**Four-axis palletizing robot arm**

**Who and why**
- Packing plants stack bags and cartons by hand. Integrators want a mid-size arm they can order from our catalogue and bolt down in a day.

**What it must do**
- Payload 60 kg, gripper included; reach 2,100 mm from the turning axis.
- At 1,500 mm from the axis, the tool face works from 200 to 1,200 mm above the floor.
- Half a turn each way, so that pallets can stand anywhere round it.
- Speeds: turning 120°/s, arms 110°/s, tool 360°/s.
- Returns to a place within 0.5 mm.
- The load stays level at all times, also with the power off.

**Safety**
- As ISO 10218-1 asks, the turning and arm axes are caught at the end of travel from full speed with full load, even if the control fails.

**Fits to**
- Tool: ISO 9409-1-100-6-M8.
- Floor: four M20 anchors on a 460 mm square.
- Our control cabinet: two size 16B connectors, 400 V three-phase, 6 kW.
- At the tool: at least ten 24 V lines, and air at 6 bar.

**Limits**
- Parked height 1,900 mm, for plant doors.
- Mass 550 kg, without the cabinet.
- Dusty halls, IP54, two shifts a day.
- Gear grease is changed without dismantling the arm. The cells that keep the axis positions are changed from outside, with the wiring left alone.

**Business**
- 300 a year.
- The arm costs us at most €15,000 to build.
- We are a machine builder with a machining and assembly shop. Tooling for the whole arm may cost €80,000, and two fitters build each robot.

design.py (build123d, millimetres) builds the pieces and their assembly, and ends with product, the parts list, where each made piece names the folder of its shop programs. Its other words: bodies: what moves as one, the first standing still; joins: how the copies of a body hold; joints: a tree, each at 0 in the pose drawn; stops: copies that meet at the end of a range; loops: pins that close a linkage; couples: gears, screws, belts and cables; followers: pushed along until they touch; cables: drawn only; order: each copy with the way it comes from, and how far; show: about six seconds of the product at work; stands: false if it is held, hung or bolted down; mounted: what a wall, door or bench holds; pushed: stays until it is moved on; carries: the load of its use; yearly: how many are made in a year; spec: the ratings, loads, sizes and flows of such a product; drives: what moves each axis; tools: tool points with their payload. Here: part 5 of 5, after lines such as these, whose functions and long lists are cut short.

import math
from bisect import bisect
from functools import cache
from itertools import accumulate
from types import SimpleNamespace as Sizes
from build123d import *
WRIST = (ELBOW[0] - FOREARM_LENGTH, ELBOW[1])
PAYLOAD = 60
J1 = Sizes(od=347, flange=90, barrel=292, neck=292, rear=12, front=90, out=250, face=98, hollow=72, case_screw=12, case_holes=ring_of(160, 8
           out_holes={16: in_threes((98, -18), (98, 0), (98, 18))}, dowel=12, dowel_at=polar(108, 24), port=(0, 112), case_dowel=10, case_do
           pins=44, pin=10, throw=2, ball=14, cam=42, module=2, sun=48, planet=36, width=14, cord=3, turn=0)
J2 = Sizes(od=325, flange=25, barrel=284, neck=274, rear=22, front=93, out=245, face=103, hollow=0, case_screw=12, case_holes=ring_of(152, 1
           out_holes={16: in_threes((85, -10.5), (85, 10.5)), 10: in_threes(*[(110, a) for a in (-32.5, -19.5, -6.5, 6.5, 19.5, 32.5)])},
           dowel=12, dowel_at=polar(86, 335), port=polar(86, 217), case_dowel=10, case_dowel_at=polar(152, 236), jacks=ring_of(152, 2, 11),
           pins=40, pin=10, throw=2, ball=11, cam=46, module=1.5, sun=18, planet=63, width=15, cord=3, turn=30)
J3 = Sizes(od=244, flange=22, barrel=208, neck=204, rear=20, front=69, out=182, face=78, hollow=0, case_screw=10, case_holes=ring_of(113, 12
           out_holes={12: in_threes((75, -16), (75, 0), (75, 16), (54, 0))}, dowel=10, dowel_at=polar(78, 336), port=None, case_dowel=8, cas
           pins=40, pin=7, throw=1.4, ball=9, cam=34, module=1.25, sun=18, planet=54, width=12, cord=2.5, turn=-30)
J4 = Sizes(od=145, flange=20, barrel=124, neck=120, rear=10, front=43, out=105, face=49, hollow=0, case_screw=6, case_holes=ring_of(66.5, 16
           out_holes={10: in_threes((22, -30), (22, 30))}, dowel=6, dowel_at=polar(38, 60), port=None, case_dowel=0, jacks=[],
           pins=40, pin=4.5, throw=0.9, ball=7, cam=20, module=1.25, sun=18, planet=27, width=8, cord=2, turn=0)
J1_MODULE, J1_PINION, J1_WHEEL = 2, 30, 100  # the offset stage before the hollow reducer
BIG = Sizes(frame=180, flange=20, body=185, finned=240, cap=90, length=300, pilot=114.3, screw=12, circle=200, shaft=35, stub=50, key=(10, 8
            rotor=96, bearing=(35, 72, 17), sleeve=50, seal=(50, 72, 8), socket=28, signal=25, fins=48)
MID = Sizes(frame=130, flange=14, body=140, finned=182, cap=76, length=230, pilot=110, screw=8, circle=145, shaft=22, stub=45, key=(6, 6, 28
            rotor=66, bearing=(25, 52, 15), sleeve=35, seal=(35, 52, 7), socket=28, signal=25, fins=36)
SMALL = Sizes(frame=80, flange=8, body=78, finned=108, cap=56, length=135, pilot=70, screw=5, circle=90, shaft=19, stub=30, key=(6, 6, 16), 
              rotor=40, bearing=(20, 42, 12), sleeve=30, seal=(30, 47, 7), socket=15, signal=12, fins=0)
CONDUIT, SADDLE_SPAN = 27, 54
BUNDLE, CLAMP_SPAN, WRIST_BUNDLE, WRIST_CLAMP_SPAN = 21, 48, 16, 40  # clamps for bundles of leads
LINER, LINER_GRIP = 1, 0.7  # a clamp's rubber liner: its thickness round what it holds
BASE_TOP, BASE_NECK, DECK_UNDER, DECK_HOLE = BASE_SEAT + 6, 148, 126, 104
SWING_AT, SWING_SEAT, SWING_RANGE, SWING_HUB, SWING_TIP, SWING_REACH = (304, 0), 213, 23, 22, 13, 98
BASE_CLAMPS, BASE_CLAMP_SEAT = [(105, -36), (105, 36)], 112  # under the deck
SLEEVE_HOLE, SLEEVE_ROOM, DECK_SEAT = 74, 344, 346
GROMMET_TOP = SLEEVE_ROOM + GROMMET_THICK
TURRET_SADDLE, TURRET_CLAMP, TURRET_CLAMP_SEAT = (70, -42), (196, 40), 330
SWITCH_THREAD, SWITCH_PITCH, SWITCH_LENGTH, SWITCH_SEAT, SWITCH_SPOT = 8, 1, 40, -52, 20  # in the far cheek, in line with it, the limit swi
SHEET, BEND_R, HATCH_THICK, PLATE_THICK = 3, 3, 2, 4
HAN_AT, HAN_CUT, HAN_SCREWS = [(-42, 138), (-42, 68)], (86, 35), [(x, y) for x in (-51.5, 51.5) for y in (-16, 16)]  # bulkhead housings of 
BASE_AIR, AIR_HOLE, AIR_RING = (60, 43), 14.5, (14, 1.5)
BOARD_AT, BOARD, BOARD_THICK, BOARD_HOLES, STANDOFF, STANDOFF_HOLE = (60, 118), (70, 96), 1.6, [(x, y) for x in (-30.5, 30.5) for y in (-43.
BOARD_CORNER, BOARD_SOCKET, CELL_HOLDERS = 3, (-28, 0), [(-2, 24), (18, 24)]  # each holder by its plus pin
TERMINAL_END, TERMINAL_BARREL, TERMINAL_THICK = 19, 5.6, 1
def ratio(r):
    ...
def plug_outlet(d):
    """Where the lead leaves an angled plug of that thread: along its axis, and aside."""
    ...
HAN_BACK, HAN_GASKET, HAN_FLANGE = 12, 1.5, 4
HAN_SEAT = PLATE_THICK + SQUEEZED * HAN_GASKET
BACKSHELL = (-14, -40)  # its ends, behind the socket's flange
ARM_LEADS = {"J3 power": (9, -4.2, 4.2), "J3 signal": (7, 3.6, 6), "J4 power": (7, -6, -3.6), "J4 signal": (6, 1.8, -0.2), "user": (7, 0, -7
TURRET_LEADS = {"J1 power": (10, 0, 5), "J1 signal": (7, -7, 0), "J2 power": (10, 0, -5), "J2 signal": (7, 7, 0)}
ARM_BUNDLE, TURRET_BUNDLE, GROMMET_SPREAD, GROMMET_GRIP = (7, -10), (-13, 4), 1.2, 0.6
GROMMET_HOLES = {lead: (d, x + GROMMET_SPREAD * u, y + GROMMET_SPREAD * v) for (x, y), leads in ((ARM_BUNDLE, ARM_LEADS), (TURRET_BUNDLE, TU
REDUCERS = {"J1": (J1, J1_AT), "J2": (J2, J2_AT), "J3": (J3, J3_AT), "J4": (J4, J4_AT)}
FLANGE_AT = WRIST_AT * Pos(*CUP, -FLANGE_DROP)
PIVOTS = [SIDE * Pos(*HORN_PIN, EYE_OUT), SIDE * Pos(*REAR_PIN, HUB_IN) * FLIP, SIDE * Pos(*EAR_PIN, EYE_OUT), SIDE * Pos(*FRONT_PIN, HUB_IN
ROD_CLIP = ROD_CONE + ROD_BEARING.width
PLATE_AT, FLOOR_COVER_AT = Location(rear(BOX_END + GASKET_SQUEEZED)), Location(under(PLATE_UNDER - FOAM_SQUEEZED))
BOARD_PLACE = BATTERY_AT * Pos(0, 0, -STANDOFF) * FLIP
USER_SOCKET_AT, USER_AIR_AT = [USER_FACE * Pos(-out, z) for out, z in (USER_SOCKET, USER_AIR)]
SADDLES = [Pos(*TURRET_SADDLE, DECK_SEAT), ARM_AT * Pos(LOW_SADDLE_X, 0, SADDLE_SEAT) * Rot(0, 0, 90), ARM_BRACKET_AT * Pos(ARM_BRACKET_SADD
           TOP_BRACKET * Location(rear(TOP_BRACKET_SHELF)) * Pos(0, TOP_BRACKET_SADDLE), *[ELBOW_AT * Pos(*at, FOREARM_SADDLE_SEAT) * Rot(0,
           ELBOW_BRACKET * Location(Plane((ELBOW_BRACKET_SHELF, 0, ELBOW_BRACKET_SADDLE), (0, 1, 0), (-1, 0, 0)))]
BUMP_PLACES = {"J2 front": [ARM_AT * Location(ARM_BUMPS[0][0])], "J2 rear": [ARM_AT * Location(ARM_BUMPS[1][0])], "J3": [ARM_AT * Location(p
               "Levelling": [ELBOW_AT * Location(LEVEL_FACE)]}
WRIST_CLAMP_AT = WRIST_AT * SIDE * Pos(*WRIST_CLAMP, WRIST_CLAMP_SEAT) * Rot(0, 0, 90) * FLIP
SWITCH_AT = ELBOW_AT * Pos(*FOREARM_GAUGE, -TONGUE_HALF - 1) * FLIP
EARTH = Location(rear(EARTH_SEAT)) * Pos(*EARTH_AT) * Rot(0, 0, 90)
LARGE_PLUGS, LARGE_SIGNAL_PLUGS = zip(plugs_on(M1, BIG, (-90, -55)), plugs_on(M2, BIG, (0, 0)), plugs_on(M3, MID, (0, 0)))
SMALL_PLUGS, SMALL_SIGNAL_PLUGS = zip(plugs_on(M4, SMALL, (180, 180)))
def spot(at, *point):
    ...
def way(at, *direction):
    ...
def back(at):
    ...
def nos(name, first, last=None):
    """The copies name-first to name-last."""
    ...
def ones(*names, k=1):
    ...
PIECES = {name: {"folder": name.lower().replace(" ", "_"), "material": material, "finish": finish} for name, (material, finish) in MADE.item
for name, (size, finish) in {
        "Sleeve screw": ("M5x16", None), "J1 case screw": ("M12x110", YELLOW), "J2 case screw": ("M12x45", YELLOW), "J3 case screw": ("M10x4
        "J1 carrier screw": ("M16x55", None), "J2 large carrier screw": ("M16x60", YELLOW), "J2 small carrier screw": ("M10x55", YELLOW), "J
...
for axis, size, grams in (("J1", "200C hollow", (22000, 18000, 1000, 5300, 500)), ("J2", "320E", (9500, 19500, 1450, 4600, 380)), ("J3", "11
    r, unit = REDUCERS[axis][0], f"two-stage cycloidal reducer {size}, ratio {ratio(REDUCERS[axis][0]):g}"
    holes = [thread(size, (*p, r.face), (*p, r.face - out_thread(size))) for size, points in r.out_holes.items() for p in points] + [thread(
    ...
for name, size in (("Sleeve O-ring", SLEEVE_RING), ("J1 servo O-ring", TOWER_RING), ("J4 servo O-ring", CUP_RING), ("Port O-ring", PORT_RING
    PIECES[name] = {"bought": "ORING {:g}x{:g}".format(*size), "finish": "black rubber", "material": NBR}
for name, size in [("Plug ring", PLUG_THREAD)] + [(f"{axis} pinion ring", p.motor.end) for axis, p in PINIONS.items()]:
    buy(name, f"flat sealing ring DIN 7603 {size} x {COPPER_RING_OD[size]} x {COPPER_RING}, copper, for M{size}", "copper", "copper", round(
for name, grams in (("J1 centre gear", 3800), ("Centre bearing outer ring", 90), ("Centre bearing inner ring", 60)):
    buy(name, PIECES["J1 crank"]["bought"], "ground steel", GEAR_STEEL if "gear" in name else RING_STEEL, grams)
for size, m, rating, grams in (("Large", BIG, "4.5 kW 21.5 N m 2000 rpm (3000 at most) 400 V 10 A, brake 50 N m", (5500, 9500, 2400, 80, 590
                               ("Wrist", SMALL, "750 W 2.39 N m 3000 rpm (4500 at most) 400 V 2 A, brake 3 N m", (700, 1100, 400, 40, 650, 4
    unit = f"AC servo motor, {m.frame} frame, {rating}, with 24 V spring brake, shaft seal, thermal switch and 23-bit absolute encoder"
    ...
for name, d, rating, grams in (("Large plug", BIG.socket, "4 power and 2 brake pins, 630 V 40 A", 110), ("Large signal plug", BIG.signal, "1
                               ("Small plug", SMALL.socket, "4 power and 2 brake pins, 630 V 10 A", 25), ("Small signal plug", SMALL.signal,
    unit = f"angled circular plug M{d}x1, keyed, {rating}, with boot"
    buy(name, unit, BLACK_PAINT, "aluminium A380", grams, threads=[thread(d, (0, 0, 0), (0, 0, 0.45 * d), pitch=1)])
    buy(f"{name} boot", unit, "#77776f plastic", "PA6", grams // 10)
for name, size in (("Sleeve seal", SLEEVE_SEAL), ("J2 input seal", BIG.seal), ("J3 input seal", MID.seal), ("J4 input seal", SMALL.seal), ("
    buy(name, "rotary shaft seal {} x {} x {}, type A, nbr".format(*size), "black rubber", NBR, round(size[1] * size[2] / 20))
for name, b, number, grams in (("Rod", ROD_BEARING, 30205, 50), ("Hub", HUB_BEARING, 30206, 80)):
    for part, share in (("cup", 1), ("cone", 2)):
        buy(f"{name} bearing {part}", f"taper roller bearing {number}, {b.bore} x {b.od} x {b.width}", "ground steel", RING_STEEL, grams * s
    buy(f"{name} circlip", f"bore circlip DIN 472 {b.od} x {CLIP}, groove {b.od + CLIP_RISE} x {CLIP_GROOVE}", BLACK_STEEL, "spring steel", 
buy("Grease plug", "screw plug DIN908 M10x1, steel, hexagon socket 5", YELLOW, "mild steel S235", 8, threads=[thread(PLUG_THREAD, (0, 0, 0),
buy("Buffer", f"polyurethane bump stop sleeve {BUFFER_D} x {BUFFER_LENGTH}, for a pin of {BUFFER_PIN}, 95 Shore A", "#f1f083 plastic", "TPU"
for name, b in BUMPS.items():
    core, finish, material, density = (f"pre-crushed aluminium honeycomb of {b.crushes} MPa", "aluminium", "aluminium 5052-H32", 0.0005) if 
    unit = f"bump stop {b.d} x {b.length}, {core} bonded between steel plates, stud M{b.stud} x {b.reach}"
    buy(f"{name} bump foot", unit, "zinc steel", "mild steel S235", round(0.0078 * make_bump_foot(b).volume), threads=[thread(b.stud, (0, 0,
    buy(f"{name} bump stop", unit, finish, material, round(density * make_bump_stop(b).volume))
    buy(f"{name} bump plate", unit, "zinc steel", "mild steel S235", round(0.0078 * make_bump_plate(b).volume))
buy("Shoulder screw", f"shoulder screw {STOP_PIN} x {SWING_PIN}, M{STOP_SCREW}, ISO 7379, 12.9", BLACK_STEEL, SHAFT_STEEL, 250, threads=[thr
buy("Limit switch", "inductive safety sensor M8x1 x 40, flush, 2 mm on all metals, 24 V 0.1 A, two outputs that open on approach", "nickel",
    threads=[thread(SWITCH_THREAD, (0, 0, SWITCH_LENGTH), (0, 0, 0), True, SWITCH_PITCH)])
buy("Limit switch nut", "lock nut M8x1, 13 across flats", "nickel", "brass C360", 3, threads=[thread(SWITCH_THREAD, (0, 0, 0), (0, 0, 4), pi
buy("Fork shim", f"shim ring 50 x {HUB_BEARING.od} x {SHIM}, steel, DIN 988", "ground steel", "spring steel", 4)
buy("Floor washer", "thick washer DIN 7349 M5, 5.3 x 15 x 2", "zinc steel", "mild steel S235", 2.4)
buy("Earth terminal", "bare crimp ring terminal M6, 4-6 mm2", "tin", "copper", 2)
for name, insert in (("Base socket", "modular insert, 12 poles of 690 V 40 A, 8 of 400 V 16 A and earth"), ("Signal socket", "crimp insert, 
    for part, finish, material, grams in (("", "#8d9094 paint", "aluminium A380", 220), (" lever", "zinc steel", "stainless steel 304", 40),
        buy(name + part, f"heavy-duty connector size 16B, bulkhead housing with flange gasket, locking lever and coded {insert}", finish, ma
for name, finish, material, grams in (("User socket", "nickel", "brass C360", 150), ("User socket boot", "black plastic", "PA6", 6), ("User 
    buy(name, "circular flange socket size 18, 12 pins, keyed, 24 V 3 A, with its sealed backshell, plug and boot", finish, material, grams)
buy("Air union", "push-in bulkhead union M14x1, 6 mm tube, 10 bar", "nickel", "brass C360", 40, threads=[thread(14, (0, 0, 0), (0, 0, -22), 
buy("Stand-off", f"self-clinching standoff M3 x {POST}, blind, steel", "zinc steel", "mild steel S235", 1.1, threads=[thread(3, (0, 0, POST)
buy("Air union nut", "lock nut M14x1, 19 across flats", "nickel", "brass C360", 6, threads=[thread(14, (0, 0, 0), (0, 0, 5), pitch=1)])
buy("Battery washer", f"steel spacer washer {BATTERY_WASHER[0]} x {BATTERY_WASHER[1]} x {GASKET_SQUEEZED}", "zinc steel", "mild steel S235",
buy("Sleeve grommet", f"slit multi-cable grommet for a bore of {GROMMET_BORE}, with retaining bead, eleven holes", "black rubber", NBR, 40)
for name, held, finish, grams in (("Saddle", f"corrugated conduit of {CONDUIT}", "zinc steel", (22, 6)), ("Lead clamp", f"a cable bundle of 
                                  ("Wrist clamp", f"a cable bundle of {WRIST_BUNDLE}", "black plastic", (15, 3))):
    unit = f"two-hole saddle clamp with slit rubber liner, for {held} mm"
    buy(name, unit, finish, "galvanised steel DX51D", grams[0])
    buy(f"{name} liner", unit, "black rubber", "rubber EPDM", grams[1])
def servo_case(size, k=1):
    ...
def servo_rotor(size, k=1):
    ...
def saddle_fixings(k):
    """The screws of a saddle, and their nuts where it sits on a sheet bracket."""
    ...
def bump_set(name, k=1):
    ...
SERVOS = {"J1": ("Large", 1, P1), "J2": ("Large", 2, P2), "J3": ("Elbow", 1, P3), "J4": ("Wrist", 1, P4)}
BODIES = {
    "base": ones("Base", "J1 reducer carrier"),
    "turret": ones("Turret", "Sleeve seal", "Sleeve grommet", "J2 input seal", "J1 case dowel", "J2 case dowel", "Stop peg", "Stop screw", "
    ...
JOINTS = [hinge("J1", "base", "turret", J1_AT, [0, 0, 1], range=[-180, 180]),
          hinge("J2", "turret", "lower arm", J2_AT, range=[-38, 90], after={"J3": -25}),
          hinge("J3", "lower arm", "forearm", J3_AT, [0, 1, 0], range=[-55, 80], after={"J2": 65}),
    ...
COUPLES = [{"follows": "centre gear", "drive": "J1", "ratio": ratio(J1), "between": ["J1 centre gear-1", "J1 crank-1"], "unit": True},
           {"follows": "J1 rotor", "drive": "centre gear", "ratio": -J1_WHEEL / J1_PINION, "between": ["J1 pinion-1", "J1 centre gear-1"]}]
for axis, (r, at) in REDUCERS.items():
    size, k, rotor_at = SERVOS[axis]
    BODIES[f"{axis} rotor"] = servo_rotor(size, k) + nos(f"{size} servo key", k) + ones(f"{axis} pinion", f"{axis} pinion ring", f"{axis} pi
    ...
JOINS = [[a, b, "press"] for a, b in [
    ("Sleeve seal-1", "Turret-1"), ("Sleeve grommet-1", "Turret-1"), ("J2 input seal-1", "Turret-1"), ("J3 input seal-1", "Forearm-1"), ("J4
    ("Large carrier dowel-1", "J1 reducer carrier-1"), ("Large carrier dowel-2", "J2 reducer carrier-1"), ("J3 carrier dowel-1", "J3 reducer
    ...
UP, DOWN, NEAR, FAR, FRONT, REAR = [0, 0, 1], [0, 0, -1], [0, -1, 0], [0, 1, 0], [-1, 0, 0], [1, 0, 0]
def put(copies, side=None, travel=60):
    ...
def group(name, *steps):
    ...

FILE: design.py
def reducer_group(axis, *more):
    r, at = REDUCERS[axis]
    parts = ones(f"{axis} reducer case", f"{axis} reducer carrier", f"{axis} output seal") + nos(f"{axis} main bearing", 1, 2) + nos(f"{axis} crank", 1, 3) + nos(f"{axis} cycloid disc", 1, 2)
    dowel = {"J1": "Large carrier dowel-1", "J2": "Large carrier dowel-2"}.get(axis, f"{axis} carrier dowel-1")
    return group(f"{axis} reducer", put(parts + list(more)), put(ones(f"{axis} O-ring"), back(at), 20), put([dowel], way(at), 30))


def servo_steps(axis, screws):
    size, k, at = SERVOS[axis]
    return [group(f"{axis} servo", put(servo_case(size, k) + servo_rotor(size, k)), put(nos(f"{size} servo key", k), way(at, 1, 0, 0), 20), put(ones(f"{axis} pinion"), way(at)),
                  put(ones(f"{axis} pinion ring"), way(at), 10), put(ones(f"{axis} pinion screw"), way(at), 70)),
            put([f"@{axis} servo"], back(at), 130), put(screws, back(at), 45)]


def plug_steps(size, places, numbers):
    """places: those of the power plugs, and those of the signal plugs."""
    return [put(ones(name, f"{name} boot", k=k), way(at[k - 1]), 30) for k in numbers for name, at in zip((f"{size} plug", f"{size} signal plug"), places)]


def bearing(kind, k):
    return ones(f"{kind} bearing cup", f"{kind} bearing cone", k=k)


def eye_steps(k):
    boss, cap = back(PIVOTS[k - 1]), way(PIVOTS[k - 1])
    return [put(nos("Rod circlip", k), cap, 40), put(bearing("Rod", 2 * k - 1), boss, 40), put(nos("Rod cone spacer", k), cap, 40), put(bearing("Rod", 2 * k), cap, 40),
            put(nos("Rod seal", 2 * k - 1), boss, 20), put(nos("Rod seal", 2 * k), cap, 20), put(nos("Rod seal spacer", k), boss, 20)]


def cap_steps(k):
    return [put(nos("Pin cap", k), way(PIVOTS[k - 1]), 20), put(nos("Pin cap screw", k), way(PIVOTS[k - 1]), 25)]


def fork_bearing_steps(k, side):
    return [put(nos("Hub seal spacer", k), side, 40), put(bearing("Hub", k + 1), side, 40)]


def fork_cover_steps(k, side):
    return [put(nos("Fork shim", k - 1), side, 20), put(nos("Bearing cover", k), side, 20), put(nos("Bearing cover screw", 4 * k - 3, 4 * k), side, 15)]


def saddle_steps(k):
    at = SADDLES[k - 1]
    return [put(ones("Saddle", "Saddle liner", k=k), way(at), 15), *[put(copies, side, travel) for copies, side, travel in zip(saddle_fixings(k), (way(at), back(at)), (15, 8))]]


def grease_steps(side, first, last=None, travel=20):
    return [put(nos(name, first, last), side, travel) for name in ("Plug ring", "Grease plug")]


def bump_steps(*names):
    return [put(bump_set(name, k), way(at), 20) for name in names for k, at in enumerate(BUMP_PLACES[name], 1)]


ORDER = [
    put(ones("Base")), *grease_steps(NEAR, 1), put(ones("Swinging stop"), UP), put(ones("Shoulder screw"), UP, 100), put(ones("Port O-ring"), UP, 20),
    group("turret", put(ones("Turret")), put(ones("Sleeve seal"), DOWN, 100), put(ones("J1 case dowel"), DOWN),
          reducer_group("J1", "J1 centre gear-1", *nos("Centre bearing outer ring", 1, 2), *nos("Centre bearing inner ring", 1, 2)), put(["@J1 reducer"], DOWN, 100), put(nos("J1 case screw", 1, 8), DOWN, 120),
          group("sleeve", put(ones("Cable sleeve")), put(ones("Sleeve O-ring"), UP, 200)), put(["@sleeve"], DOWN, 200), put(nos("Sleeve screw", 1, 4), DOWN, 20), put(ones("Stop peg"), DOWN), put(ones("Stop screw"), DOWN, 100)),
    put(["@turret"], UP, 80), put(nos("J1 carrier screw", 1, 9), DOWN, 200), put(ones("Sleeve grommet"), DOWN, 380),
    *[put(ones("Lead clamp", "Lead clamp liner", k=k), DOWN, 130) for k in (1, 2)], put(nos("Lead clamp screw", 1, 4), DOWN, 130), put(ones("Lead clamp", "Lead clamp liner", k=3), UP, 20), put(nos("Lead clamp screw", 5, 6), UP, 15),
    put(ones("Floor gasket"), DOWN, 20), put(nos("Floor washer", 1, 8), DOWN, 20), put(ones("Floor cover"), DOWN, 20), put(nos("Floor screw", 1, 8), DOWN, 20),
    *grease_steps(UP, 2), *grease_steps(FAR, 3, 4, 60), put(ones("J1 servo O-ring"), UP, 20), *saddle_steps(1),
    put(ones("J2 case dowel"), NEAR), reducer_group("J2"), put(["@J2 reducer"], NEAR, 100), put(nos("J2 case screw", 1, 16), NEAR), put(ones("J2 input seal"), FAR),
    *servo_steps("J2", nos("Large servo screw", 5, 8)), *servo_steps("J1", nos("Large servo screw", 1, 4)), *plug_steps("Large", (LARGE_PLUGS, LARGE_SIGNAL_PLUGS), (1, 2)),
    put(nos("Buffer pin", 1, 2), NEAR, 90), put(nos("Buffer", 1), NEAR), put(nos("Rod pin", 1), FAR, 90),
    group("lower arm", put(ones("Lower arm")), put(ones("Elbow stub"), FAR, 140), put(nos("Stub screw", 1, 3), FAR, 60), put(nos("Port O-ring", 2), FAR, 20), put(nos("Hatch", 1, 2), FAR, 20), put(nos("Hatch screw", 1, 8), FAR, 15),
          *bump_steps("J2 front", "J2 rear", "J3")),
    put(["@lower arm"], NEAR, 80), put(nos("J2 large washer", 1, 6), NEAR, 190), put(nos("J2 small washer", 1, 18), NEAR, 190),
    put(nos("J2 large carrier screw", 1, 6) + nos("J2 small carrier screw", 1, 18), NEAR, 190), *grease_steps(NEAR, 5, travel=190),
    group("forearm", put(ones("Forearm")), put(ones("J3 case dowel"), NEAR), reducer_group("J3"), put(["@J3 reducer"], NEAR, 80), put(nos("J3 case screw", 1, 12), NEAR),
          put(nos("Buffer pin", 3, 4), NEAR, 90), put(nos("Buffer", 2, 3), NEAR), put(ones("Levelling post"), NEAR, 110),
          put(ones("J3 input seal"), FAR), *grease_steps(FAR, 6, 7, 60), *servo_steps("J3", nos("Elbow servo screw", 1, 4)), *plug_steps("Large", (LARGE_PLUGS, LARGE_SIGNAL_PLUGS), (3,)),
          put(nos("Hatch", 3, 4), FAR, 20), put(nos("Hatch screw", 9, 16), FAR, 15), put(nos("Hub seal", 2), NEAR, 40), put(nos("Hub seal", 3), FAR, 40)),
    put(["@forearm"], FAR, 60), put(nos("Pressure plate", 1, 3), NEAR, 90), put(nos("J3 carrier screw", 1, 12), NEAR, 90),
    group("wrist", put(ones("Wrist housing")), put(nos("Rod pin", 3), FAR, 90), *grease_steps(NEAR, 8), *grease_steps(FAR, 9),
          reducer_group("J4"), put(["@J4 reducer"], DOWN, 40), put(nos("J4 case screw", 1, 14) + ones("Zero block"), DOWN, 40), put(nos("Zero block screw", 1, 2), DOWN),
          put(ones("Tool flange"), DOWN, 30), put(nos("J4 carrier screw", 1, 6), DOWN, 40), put(ones("Zero pointer"), NEAR, 20), put(nos("Pointer screw", 1, 2), NEAR, 20),
          put(ones("J4 input seal"), UP, 90), put(ones("J4 servo O-ring"), UP), *servo_steps("J4", nos("Wrist servo screw", 1, 4)), *plug_steps("Small", (SMALL_PLUGS, SMALL_SIGNAL_PLUGS), (1,)),
          put(ones("User plate"), FAR, 20), put(nos("Plate screw", 15, 16), FAR, 20), put(ones("User socket", "User socket boot", "User socket backshell"), FRONT), put(nos("Screw M3", 5, 8), FRONT, 15),
          put(nos("Air union", 2), FRONT, 30), put(nos("Air union nut", 2), REAR, 30), put(ones("Wrist clamp", "Wrist clamp liner"), FAR, 20), put(nos("Wrist clamp screw", 1, 2), FAR, 15)),
    put(["@wrist"], FRONT, 120), *fork_bearing_steps(3, FAR), put(ones("Wrist pin"), FAR, 120), *fork_bearing_steps(2, NEAR), put(ones("Wrist pin cap"), NEAR, 20), put(ones("Wrist pin screw"), NEAR, 30),
    *fork_cover_steps(2, NEAR), *fork_cover_steps(3, FAR), put(ones("Limit switch"), FAR), put(ones("Limit switch nut"), FAR, 30),
    group("rear rod", put(ones("Rear rod")), *eye_steps(1), *eye_steps(2)), put(["@rear rod"], NEAR), *cap_steps(1),
    group("upper link", put(ones("Upper link")), *eye_steps(3), *eye_steps(4)), put(["@upper link"], NEAR), *cap_steps(3),
    group("triangle", put(ones("Triangle")), put(ones("Hub circlip"), NEAR), put(bearing("Hub", 1), FAR, 40), put(ones("Hub cone spacer"), NEAR), put(bearing("Hub", 2), NEAR), put(ones("Hub seal"), FAR, 20),
          put(ones("Hub seal spacer"), FAR, 20), *bump_steps("Levelling")),
    put(["@triangle"], NEAR), put(ones("Hub retainer"), NEAR, 30), put(ones("Hub retainer screw"), NEAR), put(ones("Bearing cover"), NEAR, 20), put(nos("Bearing cover screw", 1, 4), NEAR, 15),
    put(["Rod pin-2", "Rod pin-4"], NEAR, 90), *cap_steps(2), *cap_steps(4),
    put(ones("Arm bracket", "Top bracket"), NEAR, 100), put(nos("Plate screw", 11, 14), NEAR, 20), put(ones("Elbow bracket"), FAR, 20), put(nos("Plate screw", 17, 18), FAR, 20),
    *[step for k in range(2, 9) for step in saddle_steps(k)],
    group("connector plate", put(ones("Connector plate")), put(ones("Air union O-ring"), REAR, 10), put(ones("Air union"), REAR, 30), put(ones("Air union nut"), FRONT, 30),
          *[put(ones(name, f"{name} lever", f"{name} gasket"), REAR, 30) for name in ("Base socket", "Signal socket")], put(nos("Socket screw", 1, 8), REAR, 15)),
    *[put(ones(f"Earth {part}"), REAR, 50) for part in ("terminal", "washer", "screw")],
    put(ones("Plate gasket"), REAR, 20), put(nos("Gasket washer", 1, 10), REAR, 20), put(["@connector plate"], REAR), put(nos("Plate screw", 1, 10), REAR, 20),
    group("battery cover", put(ones("Battery cover")), put(nos("Stand-off", 1, 4), REAR, 15), put(ones("Battery board"), FRONT, 30), put(nos("Screw M3", 1, 4), FRONT, 15)),
    put(ones("Battery gasket"), REAR, 20), put(nos("Battery washer", 1, 4), REAR, 20), put(["@battery cover"], REAR), put(nos("Battery cover screw", 1, 4), REAR, 20)]


# ---- Harness
def outlet(body, at, d):
    """Where a lead enters its plug."""
    along, aside = plug_outlet(d)
    return [body, spot(at, 0, aside, along), way(at, 0, 1, 0)]


def cable(d, *through, finish="black rubber"):
    return {"d": d, "finish": finish, "through": [[body, [round(v, 2) for v in at], [round(v, 3) + 0.0 for v in heading]] for body, at, heading in through]}


def under_saddle(body, k, direction):
    return [body, Vector(spot(SADDLES[k - 1], 0, 0, CONDUIT / 2 + LINER)), direction]


def ahead(point, length):
    body, at, heading = point
    return [body, Vector(at) + Vector(heading).normalized() * length, heading]


def backward(points):
    return [[body, at, -Vector(heading)] for body, at, heading in points[::-1]]


def run(body, corners, radius, offset=(0, 0, 0)):
    """A way through the corners, bent to that radius; offset: the lead's place in its bundle at the start."""
    corners, offset = [Vector(c) for c in corners], Vector(offset)
    legs = [(b - a).normalized() for a, b in zip(corners, corners[1:])]
    points = [[body, corners[0] + offset, legs[0]]]
    for corner, a, b in zip(corners[1:], legs, legs[1:]):
        angle, axis = a.get_angle(b), Axis((0, 0, 0), a.cross(b))
        inward, steps = axis.direction.cross(a) * radius, math.ceil(angle / 35)
        centre = corner - a * radius * math.tan(math.radians(angle / 2)) + inward
        points += [[body, centre + (offset - inward).rotate(axis, angle * k / steps), a.rotate(axis, angle * k / steps)] for k in range(steps + 1)]
        offset = offset.rotate(axis, angle)
    points.append([body, corners[-1] + offset, legs[-1]])
    return [points[0]] + [b for a, b in zip(points, points[1:]) if (b[1] - a[1]).length > 2]


def between(start, straight, end, before, radius, *corners):
    """Straight on from start, round the corners, and straight into end."""
    return run(start[0], [start[1], ahead(start, straight)[1], *corners, ahead(end, -before)[1], end[1]], radius)[1:]


def socket_back(k, across):
    return ["base", spot(PLATE_AT, HAN_AT[k][0] + across, HAN_AT[k][1], HAN_SEAT - HAN_BACK), FRONT]

TERMINALS = {**{lead: socket_back(0, across) for lead, across in (("J1 power", 29), ("J2 power", 12), ("J3 power", -4), ("J4 power", -18))},
             **{lead: socket_back(1, 30 - 10 * k) for k, lead in enumerate(("J1 signal", "J2 signal", "J3 signal", "J4 signal", "user", "limit"))},
             "air": ["base", spot(PLATE_AT, *BASE_AIR, PLATE_THICK - 22), FRONT]}
BUNDLE_LEVEL, LOOP_LEVEL = BASE_CLAMP_SEAT - BUNDLE / 2 - LINER, 40
# In the box every lead makes a service loop, which lets the connector plate come 150 mm off: x of its two legs, y of its bight, and its bends' radius
SERVICE_LEGS, SERVICE_BIGHT, SERVICE_BEND = (342, 264), 104, 34
# They lie one over another: each lead's level on its way across, and its y and z where it leaves the box
SERVICE_PLACES = {"J1 power": (148, -52, 96), "J2 power": (137, -4, 101), "J3 power": (126, -48, 80), "J4 power": (117, -40, 75), "J1 signal": (88, -18, 80), "J2 signal": (80, -34, 71),
                  "J3 signal": (72, -50, 63), "J4 signal": (64, -32, 58), "user": (56, 20, 51), "limit": (49, -46, 37), "air": (28, 16, 30)}


def service_loop(lead):
    """From the lead's terminal across the box, and back to the way into the bell."""
    terminal, (outer, inner), (high, leaves, low) = TERMINALS[lead], SERVICE_LEGS, SERVICE_PLACES[lead]
    x, y, _ = terminal[1]
    side = -math.copysign(1, y)
    corners = [(outer, y + side * (x - outer), high), (outer, side * SERVICE_BIGHT, high), (inner, side * SERVICE_BIGHT, high), (inner, leaves, low), (inner - 40, leaves, low)]
    return [terminal, *run("base", corners, SERVICE_BEND)]


def from_base(lead, leads, rise, clamp, corners, radius):
    """From its socket by the service loop to a clamp under the deck, in a loose loop round the bell, up the sleeve, through the grommet and round the corners on the turret."""
    (_, u, v), (_, *hole), (x, y), side = leads[lead], GROMMET_HOLES[lead], clamp, math.copysign(1, clamp[1])
    loop = [(*rise, DECK_UNDER), (*rise, LOOP_LEVEL), (-160, rise[1], LOOP_LEVEL), (-130, side * 135, LOOP_LEVEL), (5, side * 150, 60), (30, y, BUNDLE_LEVEL), (x + 12, y, BUNDLE_LEVEL)]
    loop = backward(run("base", loop, 50, (u, v, 0)))
    grommet = [["turret", (*hole, z), UP] for z in (SLEEVE_ROOM - 4, GROMMET_TOP + 2)]
    return [*service_loop(lead), *loop, *grommet, *run("turret", [(*rise, GROMMET_TOP + 26), *corners], radius, (u, v, 0))]


def to_servo(lead, plug, straight, before, *corners):
    """The leads of J1 and J2 pass over the arm's bundle, and part after their clamp on the turret."""
    (x, y), z = TURRET_CLAMP, TURRET_CLAMP_SEAT + BUNDLE / 2 + LINER
    points = from_base(lead, TURRET_LEADS, TURRET_BUNDLE, BASE_CLAMPS[1], [(*TURRET_BUNDLE, 458), (x, -15, 458), (x, -15, z), (x, y + 10, z)], 45)
    return cable(TURRET_LEADS[lead][0], *points, *between(points[-1], straight, plug, before, 40, *corners))


ARM_MOUTH, ELBOW_MOUTH = ahead(under_saddle("turret", 1, NEAR), -10), ahead(under_saddle("forearm", 8, NEAR), 12)
FOREARM_SLANT = way(SADDLES[6], 0, -1, 0)
FOREARM_MOUTH, WRIST_MOUTH = ahead(under_saddle("forearm", 7, FOREARM_SLANT), -12), ahead(under_saddle("forearm", 6, FRONT), 20)


def to_conduit(lead):
    x, y, z = ARM_MOUTH[1]
    return cable(ARM_LEADS[lead][0], *from_base(lead, ARM_LEADS, ARM_BUNDLE, BASE_CLAMPS[0], [(*ARM_BUNDLE, 430), (x, 0, 430), (x, 0, z), (x, y - 3, z)], 31))


def from_elbow(lead, *corners):
    """Out of the conduit over the elbow's servo, and forward."""
    (_, u, v), (x, y, z) = ARM_LEADS[lead], ELBOW_MOUTH[1]
    return run("forearm", [(x, y + 3, z), (x, y - 38, z), *corners], 34, (u, 0, v))


def to_elbow_servo(lead, plug, straight, before):
    points = from_elbow(lead, ELBOW_MOUTH[1] + Vector(-50, -38, 0))
    return cable(ARM_LEADS[lead][0], *points, *between(points[-1], straight, plug, before, 44))


def to_forearm(lead):
    return cable(ARM_LEADS[lead][0], *from_elbow(lead, ahead(FOREARM_MOUTH, -26)[1], ahead(FOREARM_MOUTH, 3)[1]))


def from_wrist_mouth(lead):
    _, u, v = ARM_LEADS[lead]
    return ["forearm", WRIST_MOUTH[1] + Vector(3, -v, u), FRONT]


WRIST_LEADS = {"J4 power": ((1, -5), (0, -4.4)), "J4 signal": ((-5, 0), (-4.9, 0)), "user": ((3, 2), (0, 4.4)), "air": ((10, 7), (4.9, 0))}  # their places over the pivot, and in the wrist's clamp
WRIST_BOW = Vector(WRIST[0] + 52, 94, WRIST[1] + 3)


def to_wrist(lead, end, radius):
    """Between the conduit's end and the wrist's clamp the lead crosses the pivot's axis, and only bends; from the clamp to its plug it lies still."""
    bowed, clamped = WRIST_LEADS[lead]
    bow, clamp = ["forearm", WRIST_BOW + (0, *bowed), FRONT], ["wrist", Vector(spot(WRIST_CLAMP_AT, 0, 0, WRIST_BUNDLE / 2 + LINER)) + (0, *clamped), FRONT]
    return cable(ARM_LEADS[lead][0], from_wrist_mouth(lead), bow, ahead(clamp, -9), ahead(clamp, 9), *between(ahead(clamp, 9), radius, end, radius, radius))


BATTERY_LEAD, EARTH_LEAD = ["base", spot(BOARD_PLACE, *BOARD_SOCKET, BOARD_THICK), FRONT], ["base", spot(EARTH, TERMINAL_END, 0, TERMINAL_BARREL / 2), UP]  # each has a loop of its own

# The cabinet (left out) holds the mains breaker, the four servo drives with their current limits, the fused 24 V supply and the two-channel stop circuit, which takes the drives' torque off and drops the brakes.
# Upper base socket: 400 V three-phase from the drives on twelve 40 A contacts, 30 A peak each to J1 and J2 (4 x 2.5 mm2), 18 A to J3 (4 x 1.5), 6 A to J4 (4 x 0.75), each with its earth core;
#   24 V, 4 A from the cabinet's brake outputs on eight 16 A contacts: one pair in each servo's power lead.
# Lower (signal) socket, 48 of its 72 contacts: 5 V, 0.6 A from the drives to the four encoders and thermal switches, 8 cores each; 3.6 V, under 1 mA from the two cells on the battery board,
#   which joins all four encoder leads there and keeps their counts; 24 V, 3 A on 12 user lines to the wrist's plate; 24 V, 0.1 A from the stop circuit to the limit switch and back, 4 cores.
# 6 bar air runs from the union beside them to the wrist's plate. The base has an earth lead of its own (4 mm2) from the upper socket; turret, forearm and wrist are earthed through their servos' frames.
# All leads are torsion-rated robot cable. Between the clamps under the deck and the grommet in the turret they are free for 800 mm, so that J1's half turn twists them by 225 degrees a metre.
# The arm's seven leads run on unbroken in two lengths of divisible conduit, which close round them with their plugs on; inside these they are not drawn
# Over the elbow the conduit hangs free for 720 mm between the triangle's saddle and the elbow bracket, which are 400 to 550 apart over the forearm's range.
CABLES = [
    to_servo("J1 power", outlet("turret", LARGE_PLUGS[0], BIG.socket), 50, 50), to_servo("J1 signal", outlet("turret", LARGE_SIGNAL_PLUGS[0], BIG.signal), 125, 70),
    to_servo("J2 power", outlet("turret", LARGE_PLUGS[1], BIG.socket), 60, 100, (190, 230, 375)), to_servo("J2 signal", outlet("turret", LARGE_SIGNAL_PLUGS[1], BIG.signal), 80, 85, (195, 255, 392)),
    *[to_conduit(lead) for lead in ARM_LEADS],
    cable(3, BATTERY_LEAD, *between(BATTERY_LEAD, 30, backward([socket_back(1, -30)])[0], 40, 14, (300, 70, 100), (300, -100, 100), (330, -100, 68))),
    cable(4, EARTH_LEAD, *between(EARTH_LEAD, 20, backward([socket_back(0, -33)])[0], 30, 14, (270, -88, 84), (270, -88, 138)), finish="#9acd32 plastic"),
    cable(CONDUIT, ARM_MOUTH, ("turret", [67, -130, 360], [-0.1, -1, 0]), ("turret", [5, -238, 374], [-0.8, -0.55, 0.25]), ("lower arm", [-160, -302, 442], [-0.72, -0.12, 0.68]),
          ("lower arm", [-200, -307, 550], UP), under_saddle("lower arm", 2, UP), ("lower arm", [-200, -307, 1090], UP), under_saddle("lower arm", 3, UP), ("lower arm", [-216, -320, 1390], [-0.33, 0, 1]),
          ("triangle", [-336, -305, 1602], [-0.55, 0.12, 0.83]), ("triangle", [-409, -241, 1697], [-0.44, 0.81, 0.26]), under_saddle("triangle", 4, FAR),
          ("triangle", [-422, -10, 1680], [0.2, 0.9, -0.38]), ("triangle", [-392, 184, 1580], [0.03, 0.94, -0.33]), ("triangle", [-363, 252, 1560], [0.7, 0.7, -0.14]),
          ("forearm", [-296, 280, 1554], [1, 0, -0.04]), ("forearm", [-228, 252, 1554], [0.7, -0.7, 0]), ahead(under_saddle("forearm", 8, NEAR), -49), ELBOW_MOUTH, finish="#2b2b2d plastic"),
    to_elbow_servo("J3 power", outlet("forearm", LARGE_PLUGS[2], MID.socket), 85, 72), to_elbow_servo("J3 signal", outlet("forearm", LARGE_SIGNAL_PLUGS[2], MID.signal), 60, 50),
    *[to_forearm(lead) for lead in list(ARM_LEADS)[2:]],
    cable(CONDUIT, FOREARM_MOUTH, *between(FOREARM_MOUTH, 91, under_saddle("forearm", 5, FRONT), 60, 90), under_saddle("forearm", 6, FRONT), WRIST_MOUTH, finish="#2b2b2d plastic"),
    to_wrist("J4 power", outlet("wrist", SMALL_PLUGS[0], SMALL.socket), 28), to_wrist("J4 signal", outlet("wrist", SMALL_SIGNAL_PLUGS[0], SMALL.signal), 28),
    to_wrist("user", ["wrist", spot(USER_SOCKET_AT, 0, 0, BACKSHELL[1]), FRONT], 28), to_wrist("air", ["wrist", spot(USER_AIR_AT, 0, 0, -22), FRONT], 34),
    cable(ARM_LEADS["limit"][0], from_wrist_mouth("limit"), *between(from_wrist_mouth("limit"), 15, ["forearm", spot(SWITCH_AT, 0, 0, SWITCH_LENGTH), NEAR], 24, 14))]

# Rated: the servo's continuous torque through the gearing; peak: within the reducer's starting torque.
# J3's rated torque lies 8 % over its reducer's 6000-hour figure of 1078 N m; the elbow holds about 700, as the levelling links take the wrist's overhang.
EFFICIENCY = 0.8


def drive(axis, torque, whole_ratio, peak, speed):
    size, k, _ = SERVOS[axis]
    return {"joint": axis, "by": ones(f"{size} servo stator", f"{size} servo rotor", k=k), "rated": round(torque * whole_ratio * EFFICIENCY), "peak": peak, "speed": speed, "brake": True}


product = {
    "name": "Four-axis palletizing robot, 60 kg, 2100 mm", "yearly": 300,
    "pieces": PIECES, "bodies": BODIES, "joins": JOINS, "joints": JOINTS, "couples": COUPLES, "order": ORDER, "cables": CABLES,
    "loops": [{"between": ["rear rod", "triangle"], "at": spot(PIVOTS[1], 0, 0, ROD_CLIP), "axis": NEAR}, {"between": ["upper link", "wrist"], "at": spot(PIVOTS[2], 0, 0, ROD_CLIP), "axis": NEAR}],
    "followers": [{"joint": "stop swing", "between": ["Swinging stop-1", "Stop peg-1"], "pushed": True}],
    "stops": [{"joint": "stop swing", "at": side * SWING_RANGE, "between": ["Swinging stop-1", "Base-1"]} for side in (-1, 1)],
    "drives": [drive("J1", 21.5, ratio(J1) * J1_WHEEL / J1_PINION, 4900, 140), drive("J2", 21.5, ratio(J2), 6000, 125), drive("J3", 12, ratio(J3), 2300, 145), drive("J4", 2.39, ratio(J4), 300, 420)],
    "tools": [{"on": "Tool flange-1", "at": spot(FLANGE_AT, 0, 0, 0), "payload_kg": PAYLOAD}],
    "carries": [{"on": ["Tool flange-1"], "newtons": round(9.81 * PAYLOAD)}],
    "stands": False, "mounted": ["Base-1"],
    "show": [{"move": {"J2": 48, "J3": -5}, "seconds": 1.2}, {"move": {"J2": 0, "J3": -10}, "seconds": 1}, {"move": {"J1": 100, "J4": 180}, "seconds": 1.2},
             {"move": {"J2": 66, "J3": 55}, "seconds": 1.2}, {"move": {"J2": -15, "J3": -35}, "seconds": 1.1}, {"move": {"J1": 0, "J2": 0, "J3": 0, "J4": 0}, "seconds": 1.2}],
    "spec": {"grams": 485000, "volts": 400, "watts": 6000, "ip": 54, "mates": [["Tool flange-1", "PCD 100"]]}}
